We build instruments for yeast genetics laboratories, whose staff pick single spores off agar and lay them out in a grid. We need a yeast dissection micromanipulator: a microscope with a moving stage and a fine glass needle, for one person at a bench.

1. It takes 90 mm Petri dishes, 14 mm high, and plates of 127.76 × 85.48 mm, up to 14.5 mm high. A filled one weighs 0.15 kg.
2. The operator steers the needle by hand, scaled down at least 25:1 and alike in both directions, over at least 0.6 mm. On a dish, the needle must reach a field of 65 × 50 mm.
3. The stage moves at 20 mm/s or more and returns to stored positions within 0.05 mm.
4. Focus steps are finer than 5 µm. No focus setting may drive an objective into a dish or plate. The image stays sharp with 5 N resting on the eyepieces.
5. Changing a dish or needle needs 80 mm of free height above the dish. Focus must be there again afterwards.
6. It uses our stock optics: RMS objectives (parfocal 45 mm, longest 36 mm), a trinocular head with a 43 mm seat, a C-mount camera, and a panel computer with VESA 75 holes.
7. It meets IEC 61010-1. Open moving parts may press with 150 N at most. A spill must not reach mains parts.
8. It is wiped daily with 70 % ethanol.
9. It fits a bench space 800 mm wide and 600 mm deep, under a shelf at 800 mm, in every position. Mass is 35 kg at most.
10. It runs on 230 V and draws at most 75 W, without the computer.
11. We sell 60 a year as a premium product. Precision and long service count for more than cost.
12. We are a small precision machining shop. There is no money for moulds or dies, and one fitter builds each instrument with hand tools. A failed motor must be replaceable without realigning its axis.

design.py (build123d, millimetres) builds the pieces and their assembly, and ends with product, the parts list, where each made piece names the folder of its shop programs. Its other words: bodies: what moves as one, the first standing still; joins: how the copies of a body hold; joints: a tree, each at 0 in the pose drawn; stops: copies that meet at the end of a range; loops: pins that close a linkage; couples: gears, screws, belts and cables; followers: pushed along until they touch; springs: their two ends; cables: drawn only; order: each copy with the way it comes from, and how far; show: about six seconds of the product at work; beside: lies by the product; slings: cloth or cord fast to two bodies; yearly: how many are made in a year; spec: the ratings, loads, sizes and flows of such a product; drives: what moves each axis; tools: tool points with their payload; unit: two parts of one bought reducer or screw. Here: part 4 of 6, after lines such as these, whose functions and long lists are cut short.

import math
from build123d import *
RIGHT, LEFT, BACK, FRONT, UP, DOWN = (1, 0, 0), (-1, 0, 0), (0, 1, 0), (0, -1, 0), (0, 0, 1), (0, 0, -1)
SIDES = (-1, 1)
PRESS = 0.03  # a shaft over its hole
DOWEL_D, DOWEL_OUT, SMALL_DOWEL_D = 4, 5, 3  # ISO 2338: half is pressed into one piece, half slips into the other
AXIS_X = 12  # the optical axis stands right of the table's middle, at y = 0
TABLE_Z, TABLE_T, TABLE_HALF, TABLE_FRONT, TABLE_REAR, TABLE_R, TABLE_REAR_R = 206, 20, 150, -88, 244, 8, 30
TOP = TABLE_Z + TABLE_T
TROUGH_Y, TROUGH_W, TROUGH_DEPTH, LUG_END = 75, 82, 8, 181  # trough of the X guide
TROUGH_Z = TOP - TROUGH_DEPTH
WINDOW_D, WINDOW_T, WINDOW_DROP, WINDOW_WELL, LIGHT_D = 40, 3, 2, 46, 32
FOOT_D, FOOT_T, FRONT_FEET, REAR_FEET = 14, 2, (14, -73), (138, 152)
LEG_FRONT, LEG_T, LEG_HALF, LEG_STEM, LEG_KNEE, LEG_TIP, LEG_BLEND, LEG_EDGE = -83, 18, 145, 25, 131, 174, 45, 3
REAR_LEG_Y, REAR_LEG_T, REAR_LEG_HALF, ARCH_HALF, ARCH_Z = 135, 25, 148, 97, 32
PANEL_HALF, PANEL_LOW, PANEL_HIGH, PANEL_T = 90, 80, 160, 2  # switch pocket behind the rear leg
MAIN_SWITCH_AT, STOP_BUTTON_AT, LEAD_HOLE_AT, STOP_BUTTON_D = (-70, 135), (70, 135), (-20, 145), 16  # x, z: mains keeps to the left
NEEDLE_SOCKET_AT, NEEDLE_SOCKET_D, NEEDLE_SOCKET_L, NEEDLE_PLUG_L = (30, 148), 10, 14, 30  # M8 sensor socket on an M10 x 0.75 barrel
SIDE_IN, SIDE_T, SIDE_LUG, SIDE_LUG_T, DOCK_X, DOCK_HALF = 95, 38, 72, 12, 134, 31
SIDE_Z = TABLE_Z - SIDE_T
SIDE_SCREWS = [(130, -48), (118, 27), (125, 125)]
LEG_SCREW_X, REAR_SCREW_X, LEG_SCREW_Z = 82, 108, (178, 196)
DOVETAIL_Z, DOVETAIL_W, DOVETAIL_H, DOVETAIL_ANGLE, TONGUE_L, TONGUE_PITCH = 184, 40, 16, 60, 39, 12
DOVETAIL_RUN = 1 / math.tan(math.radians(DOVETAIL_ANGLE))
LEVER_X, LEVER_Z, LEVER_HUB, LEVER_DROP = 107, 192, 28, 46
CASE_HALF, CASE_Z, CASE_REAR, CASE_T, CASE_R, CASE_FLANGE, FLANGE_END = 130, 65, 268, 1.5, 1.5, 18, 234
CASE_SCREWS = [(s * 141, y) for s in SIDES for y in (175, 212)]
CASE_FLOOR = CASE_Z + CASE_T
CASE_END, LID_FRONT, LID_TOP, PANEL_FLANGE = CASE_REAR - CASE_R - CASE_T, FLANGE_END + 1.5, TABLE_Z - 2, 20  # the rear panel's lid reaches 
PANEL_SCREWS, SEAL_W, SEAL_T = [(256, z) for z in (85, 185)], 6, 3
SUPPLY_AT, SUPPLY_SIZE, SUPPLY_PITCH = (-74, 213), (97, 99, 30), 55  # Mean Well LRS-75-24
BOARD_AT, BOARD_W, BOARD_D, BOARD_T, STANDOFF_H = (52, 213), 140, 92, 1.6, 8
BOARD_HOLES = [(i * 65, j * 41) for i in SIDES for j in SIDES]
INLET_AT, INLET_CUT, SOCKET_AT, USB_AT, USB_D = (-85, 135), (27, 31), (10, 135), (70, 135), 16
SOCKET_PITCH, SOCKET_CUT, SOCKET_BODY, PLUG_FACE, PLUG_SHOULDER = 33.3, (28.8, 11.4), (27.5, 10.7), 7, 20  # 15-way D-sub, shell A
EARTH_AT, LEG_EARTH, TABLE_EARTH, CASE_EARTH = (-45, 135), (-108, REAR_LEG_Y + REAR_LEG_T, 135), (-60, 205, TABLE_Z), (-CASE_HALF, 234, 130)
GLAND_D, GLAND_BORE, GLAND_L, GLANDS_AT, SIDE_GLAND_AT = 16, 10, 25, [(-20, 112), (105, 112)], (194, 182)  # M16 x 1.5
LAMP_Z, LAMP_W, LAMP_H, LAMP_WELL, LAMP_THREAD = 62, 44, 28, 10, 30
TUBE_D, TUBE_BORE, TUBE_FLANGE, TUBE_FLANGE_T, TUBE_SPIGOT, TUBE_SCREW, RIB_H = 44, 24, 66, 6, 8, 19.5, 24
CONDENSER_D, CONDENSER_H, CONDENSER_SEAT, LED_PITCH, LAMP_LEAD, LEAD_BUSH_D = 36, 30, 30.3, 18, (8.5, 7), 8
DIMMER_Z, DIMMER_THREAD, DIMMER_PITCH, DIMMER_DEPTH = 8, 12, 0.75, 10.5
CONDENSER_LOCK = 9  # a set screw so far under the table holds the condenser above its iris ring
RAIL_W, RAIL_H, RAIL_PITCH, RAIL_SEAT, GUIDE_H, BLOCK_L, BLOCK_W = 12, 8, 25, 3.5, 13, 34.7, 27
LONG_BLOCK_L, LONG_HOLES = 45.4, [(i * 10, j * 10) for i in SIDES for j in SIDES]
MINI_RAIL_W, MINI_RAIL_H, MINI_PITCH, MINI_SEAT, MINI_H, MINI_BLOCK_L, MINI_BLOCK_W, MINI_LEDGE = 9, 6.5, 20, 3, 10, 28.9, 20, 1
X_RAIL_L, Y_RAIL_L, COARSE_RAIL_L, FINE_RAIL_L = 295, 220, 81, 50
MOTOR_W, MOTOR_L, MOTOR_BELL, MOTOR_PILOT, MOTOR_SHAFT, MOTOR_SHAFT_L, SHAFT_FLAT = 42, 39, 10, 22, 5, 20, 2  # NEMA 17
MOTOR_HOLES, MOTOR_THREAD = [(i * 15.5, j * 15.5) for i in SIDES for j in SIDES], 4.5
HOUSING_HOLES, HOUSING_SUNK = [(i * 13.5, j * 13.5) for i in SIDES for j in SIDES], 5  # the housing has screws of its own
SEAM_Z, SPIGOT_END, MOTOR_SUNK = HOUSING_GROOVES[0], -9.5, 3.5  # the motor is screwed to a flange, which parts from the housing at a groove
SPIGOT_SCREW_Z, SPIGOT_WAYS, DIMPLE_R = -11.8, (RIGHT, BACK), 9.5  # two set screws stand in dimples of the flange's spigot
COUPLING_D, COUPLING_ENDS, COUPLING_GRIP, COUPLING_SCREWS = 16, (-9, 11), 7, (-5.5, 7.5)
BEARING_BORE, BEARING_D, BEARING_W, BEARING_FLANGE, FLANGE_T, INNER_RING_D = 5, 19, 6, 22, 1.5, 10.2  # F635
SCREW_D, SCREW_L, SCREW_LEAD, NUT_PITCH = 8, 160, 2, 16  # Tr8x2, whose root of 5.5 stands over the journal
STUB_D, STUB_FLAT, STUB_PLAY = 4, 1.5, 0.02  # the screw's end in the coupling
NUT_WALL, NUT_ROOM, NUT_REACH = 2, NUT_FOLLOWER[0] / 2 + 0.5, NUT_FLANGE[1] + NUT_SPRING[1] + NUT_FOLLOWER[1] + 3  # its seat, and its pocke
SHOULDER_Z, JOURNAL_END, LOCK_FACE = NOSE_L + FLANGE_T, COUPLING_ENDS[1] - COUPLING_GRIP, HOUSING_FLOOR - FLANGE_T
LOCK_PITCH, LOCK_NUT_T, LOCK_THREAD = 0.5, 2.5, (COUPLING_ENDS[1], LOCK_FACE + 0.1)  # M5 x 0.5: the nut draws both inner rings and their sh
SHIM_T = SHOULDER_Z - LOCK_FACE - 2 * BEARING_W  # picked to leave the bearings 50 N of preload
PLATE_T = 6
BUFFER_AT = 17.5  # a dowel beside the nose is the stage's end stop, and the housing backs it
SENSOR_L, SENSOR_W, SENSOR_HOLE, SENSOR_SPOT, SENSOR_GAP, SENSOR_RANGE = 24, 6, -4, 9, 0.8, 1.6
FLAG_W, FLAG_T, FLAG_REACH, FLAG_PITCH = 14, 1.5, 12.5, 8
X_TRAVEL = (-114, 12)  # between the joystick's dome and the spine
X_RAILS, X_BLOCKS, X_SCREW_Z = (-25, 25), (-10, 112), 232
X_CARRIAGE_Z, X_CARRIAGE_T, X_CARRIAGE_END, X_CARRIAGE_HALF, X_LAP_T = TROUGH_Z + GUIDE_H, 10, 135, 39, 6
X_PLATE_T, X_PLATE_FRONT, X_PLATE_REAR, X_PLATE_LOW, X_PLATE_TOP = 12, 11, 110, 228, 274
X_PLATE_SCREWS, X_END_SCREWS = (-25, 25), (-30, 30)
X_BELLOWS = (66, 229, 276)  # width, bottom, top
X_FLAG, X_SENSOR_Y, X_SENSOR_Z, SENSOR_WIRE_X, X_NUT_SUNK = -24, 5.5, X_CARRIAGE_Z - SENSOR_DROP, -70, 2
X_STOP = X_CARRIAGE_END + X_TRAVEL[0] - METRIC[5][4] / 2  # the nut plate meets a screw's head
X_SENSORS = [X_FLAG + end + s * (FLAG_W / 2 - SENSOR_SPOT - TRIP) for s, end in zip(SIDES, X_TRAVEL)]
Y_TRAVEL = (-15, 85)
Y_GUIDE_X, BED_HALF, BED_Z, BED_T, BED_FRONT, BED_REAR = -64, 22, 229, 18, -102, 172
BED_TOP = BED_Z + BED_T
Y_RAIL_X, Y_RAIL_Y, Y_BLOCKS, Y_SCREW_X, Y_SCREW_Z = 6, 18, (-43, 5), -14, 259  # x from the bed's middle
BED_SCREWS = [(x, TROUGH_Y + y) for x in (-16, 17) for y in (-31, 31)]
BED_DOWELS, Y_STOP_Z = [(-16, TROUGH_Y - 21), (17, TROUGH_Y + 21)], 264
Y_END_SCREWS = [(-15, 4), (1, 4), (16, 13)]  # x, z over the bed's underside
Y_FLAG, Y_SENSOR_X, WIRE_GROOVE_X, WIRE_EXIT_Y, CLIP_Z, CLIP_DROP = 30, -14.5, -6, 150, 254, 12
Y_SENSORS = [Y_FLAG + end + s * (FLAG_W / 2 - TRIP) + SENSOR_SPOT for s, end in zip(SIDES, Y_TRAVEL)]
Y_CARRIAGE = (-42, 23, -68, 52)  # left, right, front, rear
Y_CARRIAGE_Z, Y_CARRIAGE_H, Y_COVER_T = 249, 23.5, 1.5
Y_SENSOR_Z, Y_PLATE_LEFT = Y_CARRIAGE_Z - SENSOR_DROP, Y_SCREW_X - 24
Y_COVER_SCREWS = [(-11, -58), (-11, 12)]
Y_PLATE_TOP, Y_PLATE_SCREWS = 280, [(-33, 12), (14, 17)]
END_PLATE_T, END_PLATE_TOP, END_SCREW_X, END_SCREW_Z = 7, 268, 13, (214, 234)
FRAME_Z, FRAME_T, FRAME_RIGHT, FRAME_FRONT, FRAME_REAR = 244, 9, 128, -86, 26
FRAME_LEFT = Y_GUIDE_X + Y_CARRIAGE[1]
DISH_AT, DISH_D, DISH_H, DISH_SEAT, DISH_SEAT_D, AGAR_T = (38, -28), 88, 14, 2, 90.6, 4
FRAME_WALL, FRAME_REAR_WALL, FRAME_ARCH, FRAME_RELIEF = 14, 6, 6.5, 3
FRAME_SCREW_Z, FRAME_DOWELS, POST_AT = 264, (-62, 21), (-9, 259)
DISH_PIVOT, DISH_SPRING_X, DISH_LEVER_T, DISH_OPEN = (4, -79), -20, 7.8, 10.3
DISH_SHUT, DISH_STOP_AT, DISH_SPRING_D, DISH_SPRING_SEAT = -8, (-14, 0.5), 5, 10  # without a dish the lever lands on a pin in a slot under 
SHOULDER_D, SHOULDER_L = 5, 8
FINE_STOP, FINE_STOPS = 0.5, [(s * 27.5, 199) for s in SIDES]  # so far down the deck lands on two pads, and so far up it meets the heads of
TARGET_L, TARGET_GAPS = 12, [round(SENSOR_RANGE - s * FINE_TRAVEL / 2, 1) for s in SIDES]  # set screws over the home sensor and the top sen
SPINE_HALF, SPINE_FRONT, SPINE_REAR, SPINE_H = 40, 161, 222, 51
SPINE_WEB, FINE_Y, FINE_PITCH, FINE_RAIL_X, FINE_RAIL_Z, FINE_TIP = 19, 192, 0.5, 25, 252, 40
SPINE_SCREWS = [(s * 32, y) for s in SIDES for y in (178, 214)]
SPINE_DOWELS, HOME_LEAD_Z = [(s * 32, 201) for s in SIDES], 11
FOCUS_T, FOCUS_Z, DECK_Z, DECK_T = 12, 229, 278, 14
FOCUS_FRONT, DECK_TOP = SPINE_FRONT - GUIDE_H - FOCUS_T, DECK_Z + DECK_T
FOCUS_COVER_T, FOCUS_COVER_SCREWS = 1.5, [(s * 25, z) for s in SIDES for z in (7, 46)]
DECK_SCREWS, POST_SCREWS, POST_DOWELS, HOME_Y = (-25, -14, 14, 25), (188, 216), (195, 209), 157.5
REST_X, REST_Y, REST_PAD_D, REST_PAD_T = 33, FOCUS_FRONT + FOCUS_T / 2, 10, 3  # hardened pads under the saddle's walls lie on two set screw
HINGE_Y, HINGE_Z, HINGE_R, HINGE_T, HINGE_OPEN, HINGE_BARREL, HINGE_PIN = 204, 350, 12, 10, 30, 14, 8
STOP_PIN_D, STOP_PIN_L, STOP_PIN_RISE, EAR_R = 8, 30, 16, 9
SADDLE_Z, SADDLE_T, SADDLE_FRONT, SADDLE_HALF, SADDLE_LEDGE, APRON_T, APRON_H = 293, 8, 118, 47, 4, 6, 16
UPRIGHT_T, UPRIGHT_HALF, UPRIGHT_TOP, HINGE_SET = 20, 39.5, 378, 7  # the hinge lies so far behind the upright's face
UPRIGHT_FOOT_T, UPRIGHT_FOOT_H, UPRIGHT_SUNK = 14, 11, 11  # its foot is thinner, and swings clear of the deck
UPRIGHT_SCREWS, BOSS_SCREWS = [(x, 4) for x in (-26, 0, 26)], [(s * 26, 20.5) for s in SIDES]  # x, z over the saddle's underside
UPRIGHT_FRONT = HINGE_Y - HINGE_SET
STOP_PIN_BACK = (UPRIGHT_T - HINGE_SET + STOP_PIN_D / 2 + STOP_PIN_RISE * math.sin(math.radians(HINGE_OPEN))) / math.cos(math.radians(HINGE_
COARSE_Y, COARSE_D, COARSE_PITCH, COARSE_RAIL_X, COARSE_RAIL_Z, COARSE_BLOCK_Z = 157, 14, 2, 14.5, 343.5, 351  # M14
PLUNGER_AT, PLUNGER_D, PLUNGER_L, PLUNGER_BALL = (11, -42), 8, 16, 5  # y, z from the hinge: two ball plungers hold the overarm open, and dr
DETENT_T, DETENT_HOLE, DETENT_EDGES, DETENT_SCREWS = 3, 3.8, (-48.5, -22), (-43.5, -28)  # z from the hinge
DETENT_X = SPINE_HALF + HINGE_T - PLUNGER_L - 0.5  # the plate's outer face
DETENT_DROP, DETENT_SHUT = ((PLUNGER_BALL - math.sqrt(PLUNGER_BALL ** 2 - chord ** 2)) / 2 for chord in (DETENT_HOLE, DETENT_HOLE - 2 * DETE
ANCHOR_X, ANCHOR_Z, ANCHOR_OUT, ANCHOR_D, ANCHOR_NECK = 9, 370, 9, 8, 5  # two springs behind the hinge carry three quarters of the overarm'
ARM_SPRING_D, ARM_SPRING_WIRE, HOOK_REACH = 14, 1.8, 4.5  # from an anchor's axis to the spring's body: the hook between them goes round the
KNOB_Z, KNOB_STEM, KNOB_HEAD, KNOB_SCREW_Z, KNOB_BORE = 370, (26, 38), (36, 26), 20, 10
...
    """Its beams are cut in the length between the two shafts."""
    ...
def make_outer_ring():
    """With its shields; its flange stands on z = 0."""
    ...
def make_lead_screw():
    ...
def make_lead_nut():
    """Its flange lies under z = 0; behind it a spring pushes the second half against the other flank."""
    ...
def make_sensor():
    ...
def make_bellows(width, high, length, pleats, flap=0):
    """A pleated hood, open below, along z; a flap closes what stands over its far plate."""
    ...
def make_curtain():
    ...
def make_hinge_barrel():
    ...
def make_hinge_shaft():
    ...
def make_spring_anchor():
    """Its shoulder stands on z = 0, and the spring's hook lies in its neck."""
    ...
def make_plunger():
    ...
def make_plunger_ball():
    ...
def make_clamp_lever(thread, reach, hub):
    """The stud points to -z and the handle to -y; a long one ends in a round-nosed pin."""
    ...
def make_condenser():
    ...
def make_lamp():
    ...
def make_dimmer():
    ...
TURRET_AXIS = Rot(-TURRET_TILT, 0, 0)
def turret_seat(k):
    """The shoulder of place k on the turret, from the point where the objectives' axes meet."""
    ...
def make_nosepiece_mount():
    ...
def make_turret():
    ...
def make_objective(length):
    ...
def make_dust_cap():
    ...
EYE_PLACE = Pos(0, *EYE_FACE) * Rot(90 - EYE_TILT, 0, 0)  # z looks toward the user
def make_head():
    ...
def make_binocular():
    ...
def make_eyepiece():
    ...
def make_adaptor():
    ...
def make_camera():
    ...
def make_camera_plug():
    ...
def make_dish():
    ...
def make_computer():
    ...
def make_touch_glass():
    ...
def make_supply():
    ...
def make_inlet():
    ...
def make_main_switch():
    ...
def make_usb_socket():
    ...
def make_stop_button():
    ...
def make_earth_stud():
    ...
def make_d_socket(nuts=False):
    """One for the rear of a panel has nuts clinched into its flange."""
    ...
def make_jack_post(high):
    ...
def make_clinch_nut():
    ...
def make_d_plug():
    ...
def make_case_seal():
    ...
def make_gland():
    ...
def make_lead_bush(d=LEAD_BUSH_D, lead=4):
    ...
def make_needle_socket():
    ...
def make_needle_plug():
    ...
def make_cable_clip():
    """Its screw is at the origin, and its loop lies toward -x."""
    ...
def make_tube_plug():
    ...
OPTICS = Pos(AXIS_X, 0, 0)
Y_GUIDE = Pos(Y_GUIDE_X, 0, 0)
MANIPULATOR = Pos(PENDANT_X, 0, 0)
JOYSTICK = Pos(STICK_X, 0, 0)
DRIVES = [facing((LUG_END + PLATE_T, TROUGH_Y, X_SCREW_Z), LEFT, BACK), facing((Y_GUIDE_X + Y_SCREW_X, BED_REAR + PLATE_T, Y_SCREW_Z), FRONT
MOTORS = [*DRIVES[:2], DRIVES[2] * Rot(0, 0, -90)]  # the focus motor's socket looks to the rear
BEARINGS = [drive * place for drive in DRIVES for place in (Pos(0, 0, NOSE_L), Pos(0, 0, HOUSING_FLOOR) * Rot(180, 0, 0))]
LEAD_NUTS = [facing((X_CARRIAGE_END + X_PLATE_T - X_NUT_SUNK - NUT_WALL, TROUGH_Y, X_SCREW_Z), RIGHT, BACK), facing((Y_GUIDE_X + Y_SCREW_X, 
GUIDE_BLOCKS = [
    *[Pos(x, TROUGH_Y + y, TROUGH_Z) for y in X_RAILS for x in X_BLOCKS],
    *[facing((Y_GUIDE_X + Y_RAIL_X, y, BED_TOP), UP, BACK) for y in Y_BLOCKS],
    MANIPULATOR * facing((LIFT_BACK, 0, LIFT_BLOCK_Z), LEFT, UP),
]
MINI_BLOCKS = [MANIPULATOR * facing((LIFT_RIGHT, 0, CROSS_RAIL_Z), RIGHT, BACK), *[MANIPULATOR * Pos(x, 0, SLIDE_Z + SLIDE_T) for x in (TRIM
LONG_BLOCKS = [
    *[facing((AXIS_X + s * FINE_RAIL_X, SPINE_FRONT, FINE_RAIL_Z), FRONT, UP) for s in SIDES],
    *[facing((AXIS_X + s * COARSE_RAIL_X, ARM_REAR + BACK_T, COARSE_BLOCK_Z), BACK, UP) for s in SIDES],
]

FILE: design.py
SENSORS = [
    *[facing((x, TROUGH_Y + X_SENSOR_Y, X_SENSOR_Z), UP, (-s, 0, 0)) for s, x in zip(SIDES, X_SENSORS)],
    *[facing((Y_GUIDE_X + Y_SENSOR_X, y, Y_SENSOR_Z), UP, BACK) for y in Y_SENSORS],
    *[OPTICS * facing(p, FRONT, DOWN) for p in FINE_SENSORS],
    MANIPULATOR * facing((NEEDLE_SENSOR_X, NEEDLE_TARGET[1], NEEDLE_SENSOR_Z), UP, LEFT),
]
FLAGS = [Pos(X_FLAG, TROUGH_Y + X_SENSOR_Y - FLAG_REACH, X_CARRIAGE_Z - FLAG_T), facing((Y_GUIDE_X + Y_SENSOR_X - FLAG_REACH, Y_FLAG, Y_CARRIAGE_Z - FLAG_T), UP, FRONT)]
GLANDS = [*[facing((x, CASE_REAR, z), BACK, RIGHT) for x, z in GLANDS_AT], facing((CASE_HALF, *SIDE_GLAND_AT), RIGHT, UP)]
CLIP = facing((Y_GUIDE_X + Y_PLATE_LEFT, BED_REAR + PLATE_T / 2, CLIP_Z), LEFT, UP)
HINGES = [facing((AXIS_X + s * (SPINE_HALF + HINGE_T), HINGE_Y, HINGE_Z), (s, 0, 0)) for s in SIDES]
PLUNGERS = [facing((AXIS_X + s * (SPINE_HALF + HINGE_T), HINGE_Y + PLUNGER_AT[0], HINGE_Z + PLUNGER_AT[1]), (s, 0, 0)) for s in SIDES]
PLUNGER_BALLS = [place * Pos(0, 0, DETENT_X - DETENT_SHUT + PLUNGER_BALL / 2 - SPINE_HALF - HINGE_T) for place in PLUNGERS]
ANCHORS = [facing((AXIS_X + s * ANCHOR_X, y, z), BACK) for y, z in ((SPINE_REAR, DECK_Z + DECK_T / 2), (UPRIGHT_FRONT + UPRIGHT_T, ANCHOR_Z)) for s in SIDES]
HOOKS = [[(place * Pos(0, 0, ANCHOR_OUT)).position for place in ANCHORS[k::2]] for k in (0, 1)]
ARM_SPRINGS = [[a + (b - a).normalized() * HOOK_REACH for a, b in (ends, ends[::-1])] for ends in HOOKS]
ARM_SPRING_L = round((ARM_SPRINGS[0][1] - ARM_SPRINGS[0][0]).length, 1)
TURRET = Pos(AXIS_X, 0, TURRET_APEX) * TURRET_AXIS
HEAD = Pos(AXIS_X, 0, ARM_TOP)
ADAPTOR = HEAD * Pos(0, 0, PHOTO_TUBE_Z) * Rot(0, 0, 45)
CAMERA = HEAD * Pos(0, 0, PHOTO_TUBE_Z + ADAPTOR_H)
SOCKET = Pos(POST_X, POST_Y, TOP) * Rot(0, 0, 30)
D_SOCKETS = [facing((SOCKET_AT[0], CASE_REAR - CASE_T - 1, SOCKET_AT[1]), BACK, RIGHT), facing((STICK_X + JOY_SOCKET_X, JOY_HALF, JOY_Z + JOY_T / 2), BACK, RIGHT)]
USB = facing((USB_AT[0], CASE_REAR, USB_AT[1]), BACK)
EARTH_STUDS = [facing((EARTH_AT[0], CASE_REAR, EARTH_AT[1]), BACK), facing(CASE_EARTH, LEFT)]
STOP_BUTTON = facing((STOP_BUTTON_AT[0], REAR_LEG_Y, STOP_BUTTON_AT[1]), FRONT)
NEEDLE_SOCKET = facing((NEEDLE_SOCKET_AT[0], REAR_LEG_Y, NEEDLE_SOCKET_AT[1]), FRONT)
NEEDLE_BUSH = facing((DOCK_X, NEEDLE_TARGET[1], NEEDLE_SENSOR_Z + SENSOR_W / 2), LEFT)
LIFT_SPRING = [(PENDANT_X + LIFT_SPRING_AT[0], LIFT_SPRING_AT[1], LIFT_Z + LIFT_FOOT + z) for z in (0, LIFT_SPRING_L)]
DOME = (PENDANT_X, 0, BALL_Z + DOME_RISE)
LEVER_GAP = 1
LEVER_REACH = -LEG_FRONT + LEVER_GAP - DOVETAIL_W / 2 + (LEVER_Z - DOVETAIL_Z) * DOVETAIL_RUN - 2.4 * (math.hypot(1, DOVETAIL_RUN) - 1)
DISH_SPRING = [(DISH_SPRING_X, y, FRAME_Z + FRAME_T + DISH_LEVER_T / 2) for y in (Y_CARRIAGE[2] + DISH_SPRING_SEAT, DISH_PIVOT[1] + 3)]
DISH_SPRING_L = DISH_SPRING[0][1] - DISH_SPRING[1][1]
TRIM_SPRING = [(PENDANT_X + TRIM_SPRING_X + x, 0, TRIM_SPRING_Z) for x in (0, TRIM_SPRING_L)]
PLATE_TOP = TOP_PLATE_Z + TOP_PLATE_T
NEEDLE_TIP = (AXIS_X, 0, HOLDER_Z - HOLDER_HEAD[2] / 2 + NEEDLE_L)
AGAR_Z = FRAME_Z + FRAME_T - DISH_SEAT + DISH_H - 1 - AGAR_T  # 4 inside the needle's stroke


def on(place, points):
    return [tuple((place * Pos(*p)).position) for p in points]


def turned_by(place, way):
    return tuple(round(c, 6) for c in (place * Pos(*way)).position - place.position)


def drive_screws(name, body, drive):
    """The screws of one drive unit: housing to plate, flange to motor, flange in housing, and the coupling's two."""
    return {
        f"{name} housing": ("Screw M3x16", body, on(drive, [(*p, SEAM_Z + HOUSING_SUNK) for p in HOUSING_HOLES]), turned_by(drive, DOWN)),
        f"{name} motor": ("Screw M3x6", body, on(drive, [(*p, SEAM_Z - MOTOR_SUNK) for p in MOTOR_HOLES]), turned_by(drive, UP)),
        **{f"{name} spigot {k}": ("Set screw M3x10", body, on(drive, [Vector(way) * (DIMPLE_R + 10) + (0, 0, SPIGOT_SCREW_Z)]), turned_by(drive, way)) for k, way in enumerate(SPIGOT_WAYS, 1)},
        **{f"{name} {end}": ("Set screw M3x5", f"{name} spindle", on(drive, [(flat + 5, 0, z)]), turned_by(drive, RIGHT)) for end, flat, z in zip(("motor shaft", "journal"), (SHAFT_FLAT, STUB_FLAT), COUPLING_SCREWS)},
    }


# Screws by their job: piece, body, the points where the heads bear, and the way the heads look
SCREWS = {
    "side rails": ("Screw M5x40", "frame", [(s * x, y, SIDE_Z + 6) for s in SIDES for x, y in SIDE_SCREWS], DOWN),
    "front leg": ("Screw M5x20", "frame", [(s * LEG_SCREW_X, LEG_FRONT + LEG_T + SIDE_LUG_T, z) for s in SIDES for z in LEG_SCREW_Z], BACK),
    "rear leg": ("Screw M5x20", "frame", [(s * REAR_SCREW_X, REAR_LEG_Y + REAR_LEG_T - 15, z) for s in SIDES for z in LEG_SCREW_Z], BACK),
    "lamp tube": ("Screw M4x12", "frame", on(OPTICS, [(*p, TABLE_Z - TUBE_FLANGE_T) for p in TUBE_SCREWS]), DOWN),
    "condenser": ("Set screw M3x5", "frame", [(AXIS_X - CONDENSER_D / 2 - 5, 0, TABLE_Z - CONDENSER_LOCK)], LEFT),
    "lamp": ("Button screw M3x6", "frame", [(AXIS_X, s * LED_PITCH / 2, LAMP_Z + LAMP_H - LAMP_WELL - 0.4) for s in SIDES], UP),
    "case": ("Screw M4x10", "frame", [(*p, TABLE_Z - CASE_T) for p in CASE_SCREWS], DOWN),
    "supply": ("Button screw M3x5", "frame", [(SUPPLY_AT[0], SUPPLY_AT[1] + s * SUPPLY_PITCH / 2, CASE_Z) for s in SIDES], DOWN),
    "controller": ("Button screw M3x6", "frame", [(BOARD_AT[0] + x, BOARD_AT[1] + y, CASE_Z + STANDOFF_H + BOARD_T) for x, y in BOARD_HOLES], UP),
    "leg earth": ("Screw M4x10", "frame", [Vector(LEG_EARTH) + (0, 0.5, 0)], BACK),
    "table earth": ("Screw M4x10", "frame", [Vector(TABLE_EARTH) - (0, 0, 0.5)], DOWN),
    **{f"{name} of the panel": ("Button screw M3x6", "frame", [(s * (CASE_HALF + CASE_T), *p) for p in PANEL_SCREWS], (s, 0, 0)) for name, s in zip(("left", "right"), SIDES)},
    "plug locks": ("Screw M3x16", "frame", [p for place in D_SOCKETS for p in on(place, [(s * SOCKET_PITCH / 2, 0, PLUG_SHOULDER) for s in SIDES])], BACK),
    "x rails": ("Screw M3x8", "frame", [(*p, TROUGH_Z + RAIL_SEAT) for p in X_RAIL_SCREWS], UP),
    "x sensors": ("Screw M3x8", "frame", [(*p, X_SENSOR_Z + 3) for p in X_SENSOR_SCREWS], UP),
    "x stop": ("Screw M5x12", "frame", [(X_STOP, TROUGH_Y, TROUGH_Z)], UP),
    **{f"{name} flag": ("Button screw M3x6", f"{name} carriage", on(flag, [(s * FLAG_PITCH / 2, 0, 0) for s in SIDES]), DOWN) for name, flag in zip("xy", FLAGS)},
    "cable clip": ("Screw M3x8", "x carriage", on(CLIP, [(0, 0, 2.4)]), LEFT),
    "x motor plate": ("Screw M4x16", "frame", [(LUG_END + PLATE_T, TROUGH_Y + y, (TABLE_Z + TROUGH_Z) / 2) for y in X_END_SCREWS], RIGHT),
    **drive_screws("x", "frame", DRIVES[0]), **drive_screws("y", "x carriage", DRIVES[1]), **drive_screws("fine", "frame", DRIVES[2]),
    "x carriage": ("Screw M3x8", "x carriage", [(x, TROUGH_Y + y, X_CARRIAGE_Z + X_CARRIAGE_T - 5) for x, y in X_BLOCK_SCREWS], UP),
    "x nut": ("Button screw M3x5", "x carriage", on(LEAD_NUTS[0], [(s * NUT_PITCH / 2, 0, NUT_WALL) for s in SIDES]), RIGHT),
    "x nut plate": ("Screw M4x16", "x carriage", [(X_CARRIAGE_END + X_PLATE_T - 4.2, TROUGH_Y + y, X_CARRIAGE_Z + X_CARRIAGE_T / 2) for y in X_PLATE_SCREWS], RIGHT),
    "y bed": ("Screw M3x12", "x carriage", on(Y_GUIDE, [(*p, BED_TOP - 3.4) for p in BED_SCREWS]), UP),
    "y rail": ("Screw M3x8", "x carriage", on(Y_GUIDE, [(Y_RAIL_X, y, BED_TOP + RAIL_SEAT) for y in Y_RAIL_SCREWS]), UP),
    "y sensors": ("Screw M3x8", "x carriage", on(Y_GUIDE, [(*p, Y_SENSOR_Z + 3) for p in Y_SENSOR_SCREWS]), UP),
    "y end plate": ("Screw M4x12", "x carriage", on(Y_GUIDE, [(s * END_SCREW_X, BED_FRONT - END_PLATE_T + 4.2, END_SCREW_Z[1]) for s in SIDES]), FRONT),
    "stop block": ("Screw M4x12", "x carriage", on(Y_GUIDE, [(s * END_SCREW_X, BED_FRONT - END_PLATE_T + 4.2, END_SCREW_Z[0]) for s in SIDES]), FRONT),
    "y motor plate": ("Screw M3x12", "x carriage", on(Y_GUIDE, [(x, BED_REAR + PLATE_T, BED_Z + z) for x, z in Y_END_SCREWS]), BACK),
    "y carriage": ("Screw M3x8", "y carriage", on(Y_GUIDE, [(*p, Y_CARRIAGE_Z + Y_CARRIAGE_H - 7.5) for p in Y_BLOCK_SCREWS]), UP),
    "y cover": ("Button screw M3x5", "y carriage", on(Y_GUIDE, [(*p, Y_CARRIAGE_Z + Y_CARRIAGE_H + Y_COVER_T) for p in Y_COVER_SCREWS]), UP),
    "y nut": ("Button screw M3x5", "y carriage", on(LEAD_NUTS[1], [(s * NUT_PITCH / 2, 0, NUT_WALL) for s in SIDES]), BACK),
    "y nut plate": ("Screw M4x10", "y carriage", on(Y_GUIDE, [(x, Y_CARRIAGE[3] + PLATE_T - 4, Y_CARRIAGE_Z + z) for x, z in Y_PLATE_SCREWS]), BACK),
    "dish frame": ("Screw M3x20", "y carriage", [(FRAME_LEFT + FRAME_WALL, y, FRAME_SCREW_Z) for y in Y_BLOCKS], RIGHT),
    "spine": ("Screw M5x30", "frame", on(OPTICS, [(*p, TABLE_Z) for p in SPINE_SCREWS]), DOWN),
    "fine rails": ("Screw M3x8", "frame", on(OPTICS, [(x, SPINE_FRONT - RAIL_SEAT, z) for x, z in FINE_RAIL_SCREWS]), FRONT),
    "fine sensors": ("Screw M3x8", "frame", [p for place in SENSORS[4:6] for p in on(place, [(SENSOR_HOLE, 0, 3)])], FRONT),
    "focus plate": ("Screw M3x10", "focus slide", on(OPTICS, [(x, FOCUS_FRONT + 5, z) for x, z in FINE_BLOCK_SCREWS]), FRONT),

    "focus deck": ("Screw M4x16", "focus slide", on(OPTICS, [(x, FOCUS_FRONT + 4.2, DECK_Z + DECK_T / 2) for x in DECK_SCREWS]), FRONT),
    "focus cover": ("Button screw M3x6", "focus slide", on(OPTICS, [(x, FOCUS_FRONT - FOCUS_COVER_T, FOCUS_Z + z) for x, z in FOCUS_COVER_SCREWS]), FRONT),
    "rests": ("Set screw M5x10", "focus slide", on(OPTICS, [(s * REST_X, REST_Y, SADDLE_Z) for s in SIDES]), UP),
    "focus targets": ("Set screw M6x12", "focus slide", on(OPTICS, [(x, HOME_Y, z + SENSOR_L / 2 + gap + TARGET_L) for (x, _, z), gap in zip(FINE_SENSORS, TARGET_GAPS)]), UP),
    "left post": ("Screw M4x20", "focus slide", on(OPTICS, [(-SPINE_HALF - HINGE_T, y, DECK_Z + DECK_T / 2) for y in POST_SCREWS]), LEFT),
    "right post": ("Screw M4x20", "focus slide", on(OPTICS, [(SPINE_HALF + HINGE_T, y, DECK_Z + DECK_T / 2) for y in POST_SCREWS]), RIGHT),
    "upright": ("Screw M4x25", "saddle", on(OPTICS, [(x, UPRIGHT_FRONT + UPRIGHT_FOOT_T, SADDLE_Z + z) for x, z in UPRIGHT_SCREWS]), BACK),
    "saddle walls": ("Screw M4x30", "saddle", on(OPTICS, [(x, UPRIGHT_FRONT + UPRIGHT_T, SADDLE_Z + z) for x, z in BOSS_SCREWS]), BACK),
    "coarse blocks": ("Screw M3x12", "saddle", on(OPTICS, [(x, UPRIGHT_FRONT + UPRIGHT_T - UPRIGHT_SUNK, z) for x, z in COARSE_BLOCK_SCREWS]), BACK),
    **{f"{name} detent": ("Button screw M4x10", "saddle", on(OPTICS, [(s * DETENT_X, HINGE_Y, HINGE_Z + z) for z in DETENT_SCREWS]), (s, 0, 0)) for name, s in zip(("left", "right"), SIDES)},
    "coarse knob": ("Set screw M4x8", "coarse screw", [(AXIS_X, COARSE_Y + KNOB_BORE / 2 + 7, KNOB_Z + KNOB_SCREW_Z)], BACK),
    "coarse rails": ("Screw M3x10", "overarm", on(OPTICS, [(x, ARM_REAR + BACK_T + RAIL_SEAT, z) for x, z in COARSE_RAIL_SCREWS]), BACK),
    "arm back": ("Screw M5x16", "overarm", on(OPTICS, [(x, ARM_REAR + BACK_T - 5.2, z) for x, z in BACK_SCREWS]), BACK),
    "arm cover": ("Tapping screw", "overarm", on(OPTICS, [(*p, ARM_TOP - ARM_POCKET[3] - 4) for p in COVER_SCREWS]), DOWN),
    "left wing": ("Button screw M3x10", "overarm", on(OPTICS, [(-ARM_HALF - WING_T, y, WING_LOW + 6) for y in WING_SCREWS]), LEFT),
    "right wing": ("Button screw M3x10", "overarm", on(OPTICS, [(ARM_HALF + WING_T, y, WING_LOW + 6) for y in WING_SCREWS]), RIGHT),
    "nosepiece": ("Screw M3x6", "overarm", on(OPTICS, [(*p, ARM_TOP - HEAD_SEAT_DEPTH - 3.1) for p in NOSE_SCREWS]), UP),
    "post socket": ("Screw M8x35", "frame", [(POST_X, POST_Y, TABLE_Z)], DOWN),
    "tee clamp": ("Set screw M6x6", "frame", [(POST_X, POST_Y + ARM_TUBE / 2 + 6, TEE_Z + z) for z in TEE_SCREWS], BACK),
    "bracket slit": ("Screw M5x20", "frame", [(SCREEN_X, POST_Y + BRACKET_TAIL - 9, BAR_Z + BRACKET_H / 2 - 5.5)], UP),
    "vesa plate": ("Screw M5x12", "frame", [(SCREEN_X, VESA_Y + 5.2, BAR_Z + s * BRACKET_PITCH / 2) for s in SIDES], FRONT),
    "computer": ("Screw M4x14", "frame", [(SCREEN_X + x, VESA_Y + VESA_T, SCREEN_Z + z) for x, z in VESA_SCREWS], BACK),
    "right tongue": ("Screw M4x40", "frame", [(DOCK_X - TONGUE_L + 8, y, z) for y, z in TONGUE_SCREWS], LEFT),
    "left tongue": ("Screw M4x40", "frame", [(TONGUE_L - 8 - DOCK_X, y, z) for y, z in TONGUE_SCREWS], RIGHT),
    "front cheek": ("Button screw M3x10", "frame", on(MANIPULATOR, [(x, -MAN_HALF - CHEEK_T, z) for x, z in CHEEK_SCREWS]), FRONT),
    "rear cheek": ("Button screw M3x10", "frame", on(MANIPULATOR, [(x, MAN_HALF + CHEEK_T, z) for x, z in CHEEK_SCREWS]), BACK),
    **{f"{name} side cover": ("Button screw M3x5", "frame", on(MANIPULATOR, [(x, s * (MAN_HALF + SIDE_COVER_T), z) for x, z in SIDE_COVER_SCREWS]), (0, s, 0)) for name, s in zip(("front", "rear"), SIDES)},
    "lift block": ("Screw M3x20", "frame", on(MANIPULATOR, [(MAN_HEEL + 3.2, *p) for p in LIFT_BLOCK_SCREWS]), LEFT),
    "lift keeper": ("Button screw M3x10", "frame", on(MANIPULATOR, [(x, MAN_HALF, z) for x, z in KEEPER_SCREWS]), BACK),
    "needle sensor": ("Screw M3x8", "frame", on(SENSORS[6], [(SENSOR_HOLE, 0, 3)]), UP),
    "needle target": ("Button screw M4x10", "lift slide", on(MANIPULATOR, [(*NEEDLE_TARGET, LIFT_Z)]), DOWN),
    "lift rail": ("Screw M3x8", "lift slide", on(MANIPULATOR, [(LIFT_BACK - RAIL_SEAT, *p) for p in LIFT_RAIL_SCREWS]), LEFT),
    "cross rail": ("Screw M3x8", "lift slide", on(MANIPULATOR, [(LIFT_RIGHT + MINI_SEAT, *p) for p in CROSS_RAIL_SCREWS]), RIGHT),
    "slide plate": ("Screw M3x8", "slide plate", on(MANIPULATOR, [(SLIDE_LEFT + SLIDE_WALL, *p) for p in CROSS_BLOCK_SCREWS]), RIGHT),
    "needle rail": ("Screw M3x8", "slide plate", on(MANIPULATOR, [(*p, SLIDE_Z + SLIDE_T + MINI_SEAT) for p in NEEDLE_RAIL_SCREWS]), UP),
    "drive leaf": ("Screw M3x6", "carrier", on(MANIPULATOR, [(*p, CARRIER_Z + LEAF_SEAT - LEAF_T) for p in LEAF_SCREWS]), DOWN),
    "carrier": ("Screw M3x6", "carrier", on(MANIPULATOR, [(*p, CARRIER_Z + CARRIER_T - 3.5) for p in CARRIER_BLOCK_SCREWS]), UP),
    "trim slide": ("Screw M3x8", "trim slide", on(MANIPULATOR, [(*p, TOP_PLATE_Z - 7) for p in TRIM_BLOCK_SCREWS]), UP),
    "gimbal": ("Screw M3x12", "frame", on(JOYSTICK, [(*p, JOY_Z + JOY_T - 7) for p in GIMBAL_SCREWS]), UP),
    "joystick lid": ("Tapping screw", "frame", on(JOYSTICK, [(*p, JOY_Z + 9) for p in LID_SCREWS]), DOWN),
    "joystick bowl": ("Screw M3x50", "frame", on(JOYSTICK, [(*p, JOY_Z - JOY_BOWL + 3.5) for p in BOWL_SCREWS]), DOWN),
    "button block": ("Set screw M4x8", "stick", [(STICK_X, STICK_D / 2 + 8, BUTTON_Z + BUTTON_BLOCK[2] - 4.5)], BACK),
    "encoder": ("Set screw M3x5", "stick", [(STICK_X, ENCODER_D / 2 + 5, GRIP_Z + ENCODER_H / 2)], BACK),
    "focus knob": ("Set screw M4x8", "focus knob", [(STICK_X, 3 + 8, GRIP_Z - 5.5)], BACK),
}
# Dowels by their job: piece, body, the points where they leave the piece that they are pressed into, the way they point, how far they stand out, and that piece
DOWELS = {
    "spine": ("Dowel 4x10", "frame", on(OPTICS, [(*p, TOP) for p in SPINE_DOWELS]), DOWN, DOWEL_OUT, "Spine-1"),
    "y bed": ("Dowel 4x10", "x carriage", on(Y_GUIDE, [(*p, X_CARRIAGE_Z + X_LAP_T) for p in BED_DOWELS]), UP, DOWEL_OUT, "X carriage-1"),
    "dish frame": ("Dowel 4x10", "y carriage", [(FRAME_LEFT, y, FRAME_SCREW_Z) for y in FRAME_DOWELS], RIGHT, DOWEL_OUT, "Y carriage-1"),
    **{f"{name} post": ("Dowel 4x10", "focus slide", on(OPTICS, [(s * SPINE_HALF, y, DECK_Z + DECK_T / 2) for y in POST_DOWELS]), (s, 0, 0), DOWEL_OUT, "Focus deck-1") for name, s in zip(("left", "right"), SIDES)},
    **{f"{name} tongue": ("Dowel 4x10", "frame", [(s * DOCK_X, y, z) for y, z in TONGUE_DOWELS], (s, 0, 0), DOWEL_OUT, f"Tongue-{k}") for k, name, s in zip((1, 2), ("left", "right"), SIDES)},
    "x buffer": ("Dowel 4x28", "frame", [(LUG_END, TROUGH_Y, X_SCREW_Z + BUFFER_AT)], LEFT, LUG_END - X_CARRIAGE_END - X_PLATE_T - X_TRAVEL[1], "X motor plate-1"),
    "y buffer": ("Dowel 4x35", "x carriage", on(Y_GUIDE, [(Y_SCREW_X + BUFFER_AT, BED_REAR, Y_SCREW_Z)]), FRONT, BED_REAR - Y_CARRIAGE[3] - PLATE_T - Y_TRAVEL[1], "Y motor plate-1"),
    "y stop": ("Dowel 4x24", "x carriage", on(Y_GUIDE, [(Y_RAIL_X, BED_FRONT, Y_STOP_Z)]), BACK, Y_CARRIAGE[2] + Y_TRAVEL[0] - BED_FRONT, "Y end plate-1"),
    "dish stop": ("Dowel 3x12", "y carriage", [Vector(*DISH_PIVOT, FRAME_Z + FRAME_T) + DISH_STOP_AT], UP, 3, "Dish frame-1"),
    "lift block": ("Dowel 3x24", "frame", on(MANIPULATOR, [(CAVITY[0], *p) for p in LIFT_BLOCK_PINS]), RIGHT, 4, "Manipulator body-1"),
    "lift stop": ("Dowel 6x26", "lift slide", LIFT_SPRING[:1], UP, LIFT_PIN_OUT, "Lift slide-1"),
    "swing": ("Dowel 4x10", "trim slide", [(PENDANT_X + SWING_X, 0, TOP_PLATE_Z)], UP, DOWEL_OUT, "Trim slide-1"),
}
SCREW_KINDS = {"Screw": ("ISO4762", make_cap_screw), "Button screw": ("ISO7380", make_button_screw), "Set screw": ("ISO4026", make_set_screw)}


def screws(piece):
    """All copies of one size of screw, in the order of SCREWS."""
    if piece == "Tapping screw":
        shape = make_tapping_screw(2.9, 13)
    else:
        kind, _, size = piece.rpartition(" M")
        shape = SCREW_KINDS[kind][1](*map(int, size.split("x")))
    return [facing(p, way) * shape for name, _, points, way in SCREWS.values() if name == piece for p in points]


def dowels(piece):
    """All copies of one size of dowel, in the order of DOWELS."""
    d, length = map(int, piece.split()[1].split("x"))
    shape = make_dowel(d, length)
    return [facing(p, way) * Pos(0, 0, out - length) * shape for name, _, points, way, out, _ in DOWELS.values() if name == piece for p in points]


def screw_names(job, table=SCREWS):
    piece, jobs = table[job][0], list(table)
    before = sum(len(table[j][2]) for j in jobs[:jobs.index(job)] if table[j][0] == piece)
    return [f"{piece}-{before + k + 1}" for k in range(len(table[job][2]))]


def dowel_names(job):
    return screw_names(job, DOWELS)


def copies(places, shape):
    return [place * shape for place in places]


def make_dish_spring():
    return make_ring(DISH_SPRING_D - 1.2, DISH_SPRING_D, DISH_SPRING_L)


def make_arm_spring():
    return make_ring(ARM_SPRING_D - 2 * ARM_SPRING_WIRE, ARM_SPRING_D, ARM_SPRING_L)


def make_lift_spring():
    return make_ring(LIFT_SPRING_D - 2 * LIFT_SPRING_WIRE, LIFT_SPRING_D, LIFT_SPRING_L)


def make_trim_spring():
    return make_ring(TRIM_SPRING_D - 1, TRIM_SPRING_D, TRIM_SPRING_L)


if __name__ == "__main__":
    assembly = Compound(children=[
        Pos(0, 0, TABLE_Z) * make_table(),  # Table-1
        Pos(0, LEG_FRONT, 0) * make_front_leg(),  # Front leg-1
        Pos(0, REAR_LEG_Y, 0) * make_rear_leg(),  # Rear leg-1
        Pos(0, 0, SIDE_Z) * make_side_rail(),  # Side rail-1
        Pos(0, 0, SIDE_Z) * make_left_side_rail(),  # Left side rail-1
        *copies([Pos(s * x, y, FOOT_T) for x, y in (FRONT_FEET, REAR_FEET) for s in SIDES], make_foot()),  # Foot
        *copies([facing((s * LEVER_X, LEG_FRONT - LEVER_GAP, LEVER_Z), FRONT, RIGHT) for s in SIDES], make_clamp_lever(32, LEVER_REACH, LEVER_HUB)),  # Clamp lever
        Pos(AXIS_X, 0, TOP - WINDOW_DROP - WINDOW_T) * make_ring(0, WINDOW_D, WINDOW_T),  # Window-1
        Pos(AXIS_X, 0, LAMP_Z + LAMP_H) * make_lamp_tube(),  # Lamp tube-1
        Pos(AXIS_X, 0, LAMP_Z) * make_lamp_block(),  # Lamp block-1
        Pos(AXIS_X, 0, TABLE_Z - CONDENSER_SEAT) * make_condenser(),  # Condenser-1
        Pos(AXIS_X, 0, LAMP_Z + LAMP_H - LAMP_WELL - 2) * make_lamp(),  # Lamp-1
        facing((AXIS_X + LAMP_W / 2, 0, LAMP_Z + DIMMER_Z), RIGHT) * make_dimmer(),  # Dimmer-1
        Pos(0, 0, CASE_Z) * make_case(),  # Case-1
        Pos(0, 0, CASE_Z) * make_rear_panel(),  # Rear panel-1
        Pos(0, LID_FRONT + 0.5, LID_TOP) * make_case_seal(),  # Case seal-1
        *copies([facing((s * (CASE_HALF - CASE_T), *p), (-s, 0, 0)) for s in SIDES for p in PANEL_SCREWS], make_clinch_nut()),  # Clinch nut
        Pos(*SUPPLY_AT, CASE_FLOOR) * make_supply(),  # Power supply-1
        Pos(*BOARD_AT, CASE_Z + STANDOFF_H) * make_controller(),  # Controller-1
        *copies([Pos(BOARD_AT[0] + x, BOARD_AT[1] + y, CASE_Z) for x, y in BOARD_HOLES], make_ring(3, 4.2, STANDOFF_H)),  # Standoff
        facing((INLET_AT[0], CASE_REAR, INLET_AT[1]), BACK, LEFT) * make_inlet(),  # Mains inlet-1
        *copies([place * Pos(0, 0, -CASE_T - 0.5) for place in EARTH_STUDS] + [facing(LEG_EARTH, BACK), facing(TABLE_EARTH, DOWN)], make_ring(4.3, 8, 0.5)),  # Toothed washer
        *copies([place * facing((0, 0, -CASE_T - 0.5), DOWN) for place in EARTH_STUDS], make_nut(4)),  # Earth nut
        *copies(EARTH_STUDS, make_earth_stud()),  # Earth stud
        facing((MAIN_SWITCH_AT[0], REAR_LEG_Y, MAIN_SWITCH_AT[1]), FRONT, RIGHT) * make_main_switch(),  # Main switch-1
        STOP_BUTTON * make_stop_button(),  # Stop button-1
        STOP_BUTTON * Pos(0, 0, -PANEL_T - 2.5) * make_ring(STOP_BUTTON_D, 21, 2.5),  # Stop button nut-1
        USB * make_usb_socket(),  # USB socket-1
        USB * Pos(0, 0, -CASE_T - 3) * make_ring(USB_D, 21, 3),  # USB socket nut-1
        NEEDLE_SOCKET * make_needle_socket(),  # Needle socket-1
        NEEDLE_SOCKET * Pos(0, 0, -PANEL_T - 4 - 3) * make_nut(NEEDLE_SOCKET_D, 13, 3),  # Needle socket nut-1
        NEEDLE_SOCKET * Pos(0, 0, 4) * make_needle_plug(),  # Needle plug-1
        NEEDLE_BUSH * make_lead_bush(SMALL_BUSH_D, 2),  # Small lead bush-1
        *copies(GLANDS, make_gland()),  # Gland
        *copies([place * Pos(0, 0, -CASE_T - 5) for place in GLANDS], make_nut(GLAND_D, 22, 5)),  # Gland nut
        *copies([facing((AXIS_X + LAMP_LEAD[0], LAMP_W / 2, LAMP_Z + DIMMER_Z), BACK), facing((LEAD_HOLE_AT[0], REAR_LEG_Y, LEAD_HOLE_AT[1]), FRONT)], make_lead_bush()),  # Lead bush
        CLIP * make_cable_clip(),  # Cable clip-1
        *copies([D_SOCKETS[0] * Pos(s * SOCKET_PITCH / 2, 0, 1 + CASE_T) * Rot(0, 0, 30) for s in SIDES], make_jack_post(PLUG_FACE - 1 - CASE_T)),  # Panel jack post
        *copies([D_SOCKETS[1] * Pos(s * SOCKET_PITCH / 2, 0, 1) * Rot(0, 0, 30) for s in SIDES], make_jack_post(PLUG_FACE - 1)),  # Jack post
        D_SOCKETS[0] * make_d_socket(nuts=True),  # Panel D socket-1
        D_SOCKETS[1] * make_d_socket(),  # D socket-1
        *copies(D_SOCKETS, make_d_plug()),  # D plug
        *copies(DRIVES, make_drive_housing()),  # Drive housing
        *copies(DRIVES, make_motor_flange()),  # Motor flange
        *copies(MOTORS, make_stator()),  # Motor stator
        *copies(MOTORS, make_end_bell()),  # Motor end bell
        *copies(DRIVES, make_rotor()),  # Motor rotor
        *copies(DRIVES, make_coupling()),  # Coupling
        *copies(BEARINGS, make_outer_ring()),  # Bearing outer ring
        *copies([place * Pos(0, 0, FLANGE_T - BEARING_W) for place in BEARINGS], make_ring(BEARING_BORE, INNER_RING_D, BEARING_W)),  # Bearing inner ring
        *copies([drive * Pos(0, 0, LOCK_FACE + BEARING_W) for drive in DRIVES], make_ring(BEARING_BORE + 0.1, 10, SHIM_T)),  # Bearing shim
        *copies([drive * Pos(0, 0, LOCK_FACE - LOCK_NUT_T) for drive in DRIVES], make_nut(BEARING_BORE, 8, LOCK_NUT_T)),  # Lock nut
        *copies(DRIVES[:2], make_lead_screw()),  # Lead screw
        *copies(LEAD_NUTS, make_lead_nut()),  # Lead nut
        *copies([Pos(0, TROUGH_Y + y, TROUGH_Z) for y in X_RAILS], make_rail(X_RAIL_L)),  # X rail
        facing((Y_GUIDE_X + Y_RAIL_X, Y_RAIL_Y, BED_TOP), UP, BACK) * make_rail(Y_RAIL_L),  # Y rail-1
        *copies(LONG_BLOCKS[:2], make_rail(FINE_RAIL_L)),  # Fine rail
        *copies([facing((AXIS_X + s * COARSE_RAIL_X, ARM_REAR + BACK_T, COARSE_RAIL_Z), BACK, UP) for s in SIDES], make_rail(COARSE_RAIL_L)),  # Coarse rail
        *copies(GUIDE_BLOCKS, make_guide_block()),  # Guide block
        *copies(LONG_BLOCKS, make_guide_block(LONG_BLOCK_L, LONG_HOLES)),  # Long guide block
        *copies(SENSORS[:4], make_sensor()),  # Limit sensor
        SENSORS[4] * make_sensor(),  # Home sensor-1
        SENSORS[5] * make_sensor(),  # Top sensor-1
        SENSORS[6] * make_sensor(),  # Needle sensor-1

        *copies(FLAGS, make_sensor_flag()),  # Sensor flag
        Pos(LUG_END, TROUGH_Y, TABLE_Z) * make_x_motor_plate(),  # X motor plate-1
        Pos(0, TROUGH_Y, X_CARRIAGE_Z) * make_x_carriage(),  # X carriage-1
        Pos(X_CARRIAGE_END, TROUGH_Y, X_SCREW_Z) * make_x_nut_plate(),  # X nut plate-1
        facing((X_CARRIAGE_END + X_PLATE_T, TROUGH_Y, X_BELLOWS[1]), RIGHT, BACK) * make_bellows(X_BELLOWS[0], X_BELLOWS[2] - X_BELLOWS[1], LUG_END - X_CARRIAGE_END - X_PLATE_T, 10),  # X bellows-1
        Y_GUIDE * Pos(0, 0, BED_Z) * make_y_bed(),  # Y bed-1
        Y_GUIDE * Pos(0, BED_FRONT, TABLE_Z) * make_y_end_plate(),  # Y end plate-1
        Y_GUIDE * Pos(0, BED_FRONT, TABLE_Z) * make_stop_block(),  # Stop block-1
        Y_GUIDE * Pos(0, BED_REAR, BED_Z) * make_y_motor_plate(),  # Y motor plate-1
        Y_GUIDE * Pos(0, 0, Y_CARRIAGE_Z) * make_y_carriage(),  # Y carriage-1
        Y_GUIDE * Pos(0, 0, Y_CARRIAGE_Z + Y_CARRIAGE_H) * make_y_cover(),  # Y cover-1
        Y_GUIDE * Pos(0, Y_CARRIAGE[3], Y_CARRIAGE_Z) * make_y_nut_plate(),  # Y nut plate-1
        Y_GUIDE * facing((0, Y_CARRIAGE[2], BED_TOP + 0.5), FRONT, RIGHT) * make_bellows(2 * BED_HALF, 24.5, Y_CARRIAGE[2] - BED_FRONT, 8, 5),  # Front bellows-1
        Y_GUIDE * facing((-7, BED_REAR, BED_TOP + 0.5), FRONT, RIGHT) * make_bellows(58, 30, BED_REAR - Y_CARRIAGE[3] - PLATE_T, 14),  # Rear bellows-1
        Pos(0, 0, FRAME_Z) * make_dish_frame(),  # Dish frame-1
        facing((POST_AT[0], FRAME_REAR - FRAME_REAR_WALL, POST_AT[1]), FRONT) * make_dish_post(),  # Dish post-1
        Pos(*DISH_PIVOT, FRAME_Z + FRAME_T) * make_dish_lever(),  # Dish lever-1
        facing(DISH_SPRING[0], FRONT) * make_dish_spring(),  # Dish spring-1
        Pos(*DISH_AT, FRAME_Z + FRAME_T - DISH_SEAT) * make_dish(),  # Petri dish-1
        Pos(*DISH_PIVOT, FRAME_Z + FRAME_T + SHOULDER_L) * make_shoulder_screw(),  # Shoulder screw-1
        OPTICS * Pos(0, 0, TOP) * make_spine(),  # Spine-1
        DRIVES[2] * make_fine_screw(),  # Fine screw-1
        OPTICS * Pos(0, FINE_Y, DECK_Z) * make_fine_nut(),  # Fine nut-1
        OPTICS * Pos(0, FOCUS_FRONT, FOCUS_Z) * make_focus_plate(),  # Focus plate-1
        OPTICS * facing((0, FOCUS_FRONT, FOCUS_Z), FRONT, RIGHT) * make_focus_cover(),  # Focus cover-1
        OPTICS * Pos(0, 0, DECK_Z) * make_focus_deck(),  # Focus deck-1
        *copies([OPTICS * Pos(*p, DECK_Z - FINE_STOP + SHOULDER_L) for p in FINE_STOPS], make_shoulder_screw()),  # Focus stop
        *copies([OPTICS * Pos(s * (SPINE_HALF + HINGE_T / 2), HINGE_Y, HINGE_Z) for s in SIDES], make_hinge_post()),  # Hinge post
        *copies([OPTICS * facing((s * (SPINE_HALF + HINGE_T), HINGE_Y + STOP_PIN_BACK, HINGE_Z + STOP_PIN_RISE), (-s, 0, 0)) for s in SIDES], make_dowel(STOP_PIN_D, STOP_PIN_L)),  # Stop pin
        *copies(HINGES, make_hinge_barrel()),  # Hinge barrel
        *copies(HINGES, make_hinge_shaft()),  # Hinge shaft
        *copies(PLUNGERS, make_plunger()),  # Plunger
        *copies(PLUNGER_BALLS, make_plunger_ball()),  # Plunger ball
        *copies([OPTICS * facing((x, HINGE_Y, HINGE_Z), RIGHT, BACK) for x in (-DETENT_X, DETENT_X - DETENT_T)], make_detent_plate()),  # Detent plate
        OPTICS * Pos(0, 0, SADDLE_Z) * make_saddle(),  # Saddle-1
        OPTICS * Pos(0, UPRIGHT_FRONT, SADDLE_Z) * make_upright(),  # Upright-1
        *copies([OPTICS * Pos(s * REST_X, REST_Y, SADDLE_Z) for s in SIDES], make_dowel(REST_PAD_D, REST_PAD_T)),  # Rest pad
        *copies(ANCHORS, make_spring_anchor()),  # Spring anchor
        *copies([facing(low, high - low, RIGHT) for low, high in ARM_SPRINGS], make_arm_spring()),  # Arm spring
        OPTICS * Pos(0, COARSE_Y, SADDLE_Z + SADDLE_T) * make_flanged(8, 12 + PRESS, 5, 16, 1.5),  # Thrust bush-1
        OPTICS * Pos(0, COARSE_Y, SADDLE_Z + SADDLE_T + 1.5) * make_coarse_screw(),  # Coarse screw-1
        OPTICS * Pos(0, COARSE_Y, SADDLE_Z + SADDLE_T - 5.82) * Rot(0, 0, 90) * make_e_clip(6, 12),  # Coarse clip-1
        OPTICS * Pos(0, COARSE_Y, KNOB_Z) * make_coarse_knob(),  # Coarse knob-1
        OPTICS * Pos(0, COARSE_Y, ARM_LOW) * make_coarse_nut(),  # Coarse nut-1
        *copies([OPTICS * facing((s * CURTAIN_IN, (SADDLE_FRONT + CURTAIN_REAR) / 2, SADDLE_Z + SADDLE_LEDGE), UP, (s, 0, 0)) for s in SIDES], make_curtain()),  # Focus bellows
        OPTICS * Pos(0, 0, ARM_LOW) * make_overarm(),  # Overarm-1
        OPTICS * Pos(0, ARM_REAR, BACK_LOW) * make_arm_back(),  # Arm back-1
        HEAD * make_arm_cover(),  # Arm cover-1
        *copies([OPTICS * facing((x, 0, WING_LOW), RIGHT, BACK) for x in (-ARM_HALF - WING_T, ARM_HALF)], make_arm_wing()),  # Arm wing
        HEAD * Pos(0, 0, -ARM_NOSE_T) * make_nosepiece_mount(),  # Nosepiece mount-1
        TURRET * make_turret(),  # Turret-1
        TURRET * turret_seat(0) * make_objective(34),  # Objective x4-1
        TURRET * turret_seat(3) * make_objective(36),  # Objective x20-1
        TURRET * turret_seat(1) * make_objective(24),  # Objective x10-1
        TURRET * turret_seat(2) * make_dust_cap(),  # Dust cap-1
        HEAD * make_head(),  # Head-1
        HEAD * EYE_PLACE * make_binocular(),  # Binocular-1
        *copies([HEAD * EYE_PLACE * Pos(s * EYE_PITCH / 2, 2, EYE_TUBE) for s in SIDES], make_eyepiece()),  # Eyepiece
        HEAD * facing((HEAD_GROOVE_D / 2 + 30, 0, -HEAD_SCREW_DROP), RIGHT) * make_thumb_screw(4, 30, 9, 11, 11),  # Head screw-1
        ADAPTOR * make_adaptor(),  # Camera adaptor-1
        ADAPTOR * facing((12.5 + 8, 0, 7), RIGHT) * make_thumb_screw(4, 8, 11, 10),  # Adaptor screw-1
        CAMERA * make_camera(),  # Camera-1
        CAMERA * Pos(-5, 0, CAMERA_H) * make_camera_plug(),  # Camera plug-1
        SOCKET * make_post_socket(),  # Post socket-1
        SOCKET * facing((0, -ARM_TUBE / 2 - 12, SOCKET_SCREW_Z), FRONT) * make_ball_screw(),  # Post screw-1
        SOCKET * Pos(0, 0, SOCKET_H - SOCKET_DEPTH) * make_screen_post(),  # Screen post-1
        Pos(POST_X, POST_Y, TEE_Z) * make_tee_clamp(),  # Tee clamp-1
        facing((POST_X, POST_Y - ARM_TUBE / 2 - 8, BAR_Z), FRONT, RIGHT) * make_clamp_lever(7.5, 8 + ARM_TUBE - ARM_WALL, 18),  # Bar lever-1
        facing((BAR_ENDS[0], POST_Y, BAR_Z), RIGHT, BACK) * make_screen_bar(),  # Screen bar-1
        *copies([facing((x, POST_Y, BAR_Z), (s, 0, 0)) for s, x in zip(SIDES, BAR_ENDS)], make_tube_plug()),  # Tube plug
        Pos(SCREEN_X, POST_Y, BAR_Z) * make_screen_bracket(),  # Screen bracket-1
        Pos(SCREEN_X, VESA_Y, SCREEN_Z) * make_vesa_plate(),  # VESA plate-1
        Pos(SCREEN_X, SCREEN_FRONT, SCREEN_Z) * make_computer(),  # Computer-1
        Pos(SCREEN_X, SCREEN_FRONT, SCREEN_Z) * make_touch_glass(),  # Touch glass-1
        *copies([facing((s * DOCK_X, 0, DOVETAIL_Z), UP, (s, 0, 0)) for s in SIDES], make_tongue()),  # Tongue
        MANIPULATOR * Pos(0, 0, MAN_JOINT) * make_manipulator_body(),  # Manipulator body-1
        MANIPULATOR * Pos(0, 0, MAN_LOW) * make_ring_block(),  # Ring block-1
        *copies([MANIPULATOR * facing((0, y, MAN_LOW), FRONT, RIGHT) for y in (-MAN_HALF, MAN_HALF + CHEEK_T)], make_cheek()),  # Cheek
        *copies([MANIPULATOR * facing((0, y, SIDE_COVER_AT[1]), FRONT, RIGHT) for y in (-MAN_HALF, MAN_HALF + SIDE_COVER_T)], make_side_cover()),  # Side cover
        MANIPULATOR * Pos(0, 0, RING_Z) * make_lift_ring(),  # Lift ring-1
        MANIPULATOR * Pos(0, 0, MAN_JOINT) * make_ring_collar(),  # Ring collar-1
        MANIPULATOR * Pos(0, 0, LIFT_Z) * make_lift_slide(),  # Lift slide-1
        MANIPULATOR * make_lift_keeper(),  # Lift keeper-1
        Pos(LIFT_SPRING[0]) * make_lift_spring(),  # Lift spring-1
        MANIPULATOR * facing((LIFT_BACK, 0, LIFT_Z + LIFT_RAIL_L / 2), LEFT, UP) * make_rail(LIFT_RAIL_L),  # Lift rail-1
        MANIPULATOR * Pos(0, 0, SEAT_FLOOR + O_RING_ROOM / 2) * make_o_ring(),  # Seat spring-1
        MANIPULATOR * facing((0, 0, BALL_Z), DOWN) * make_ball_seat(),  # Ball seat-1
        MANIPULATOR * Pos(0, 0, BALL_Z) * make_seat_nut(),  # Seat nut-1
        MANIPULATOR * Pos(0, 0, BALL_Z) * make_pendant_ball(),  # Pendant ball-1
        MANIPULATOR * Pos(0, 0, PENDANT_TIP) * make_pendant_rod(),  # Pendant rod-1
        MINI_BLOCKS[0] * make_mini_rail(2 * LIFT_HALF),  # Cross rail-1
        MANIPULATOR * Pos(NEEDLE_RAIL_X, 0, SLIDE_Z + SLIDE_T) * make_mini_rail(NEEDLE_RAIL_L),  # Needle rail-1
        *copies(MINI_BLOCKS, make_mini_block()),  # Small guide block
        MANIPULATOR * Pos(0, 0, SLIDE_Z) * make_slide_plate(),  # Slide plate-1
        MANIPULATOR * Pos(0, 0, CARRIER_Z) * make_carrier(),  # Carrier-1
        Pos(DOME) * make_drive_leaf(),  # Drive leaf-1
        Pos(DOME) * Rot(0, LEAF_SLOPE, 0) * make_drive_cup(),  # Drive cup-1
        MANIPULATOR * Pos(0, 0, TRIM_SLIDE_Z) * make_trim_slide(),  # Trim slide-1
        facing(TRIM_SPRING[0], RIGHT) * make_trim_spring(),  # Trim spring-1
        MANIPULATOR * facing((CARRIER_ENDS[1], 0, TRIM_Z), RIGHT) * make_trim_knob(),  # Trim knob-1
        MANIPULATOR * facing((TRIM_LUG[1] + 1.3, 0, TRIM_Z), RIGHT, DOWN) * make_e_clip(*TRIM_CLIP),  # Trim clip-1
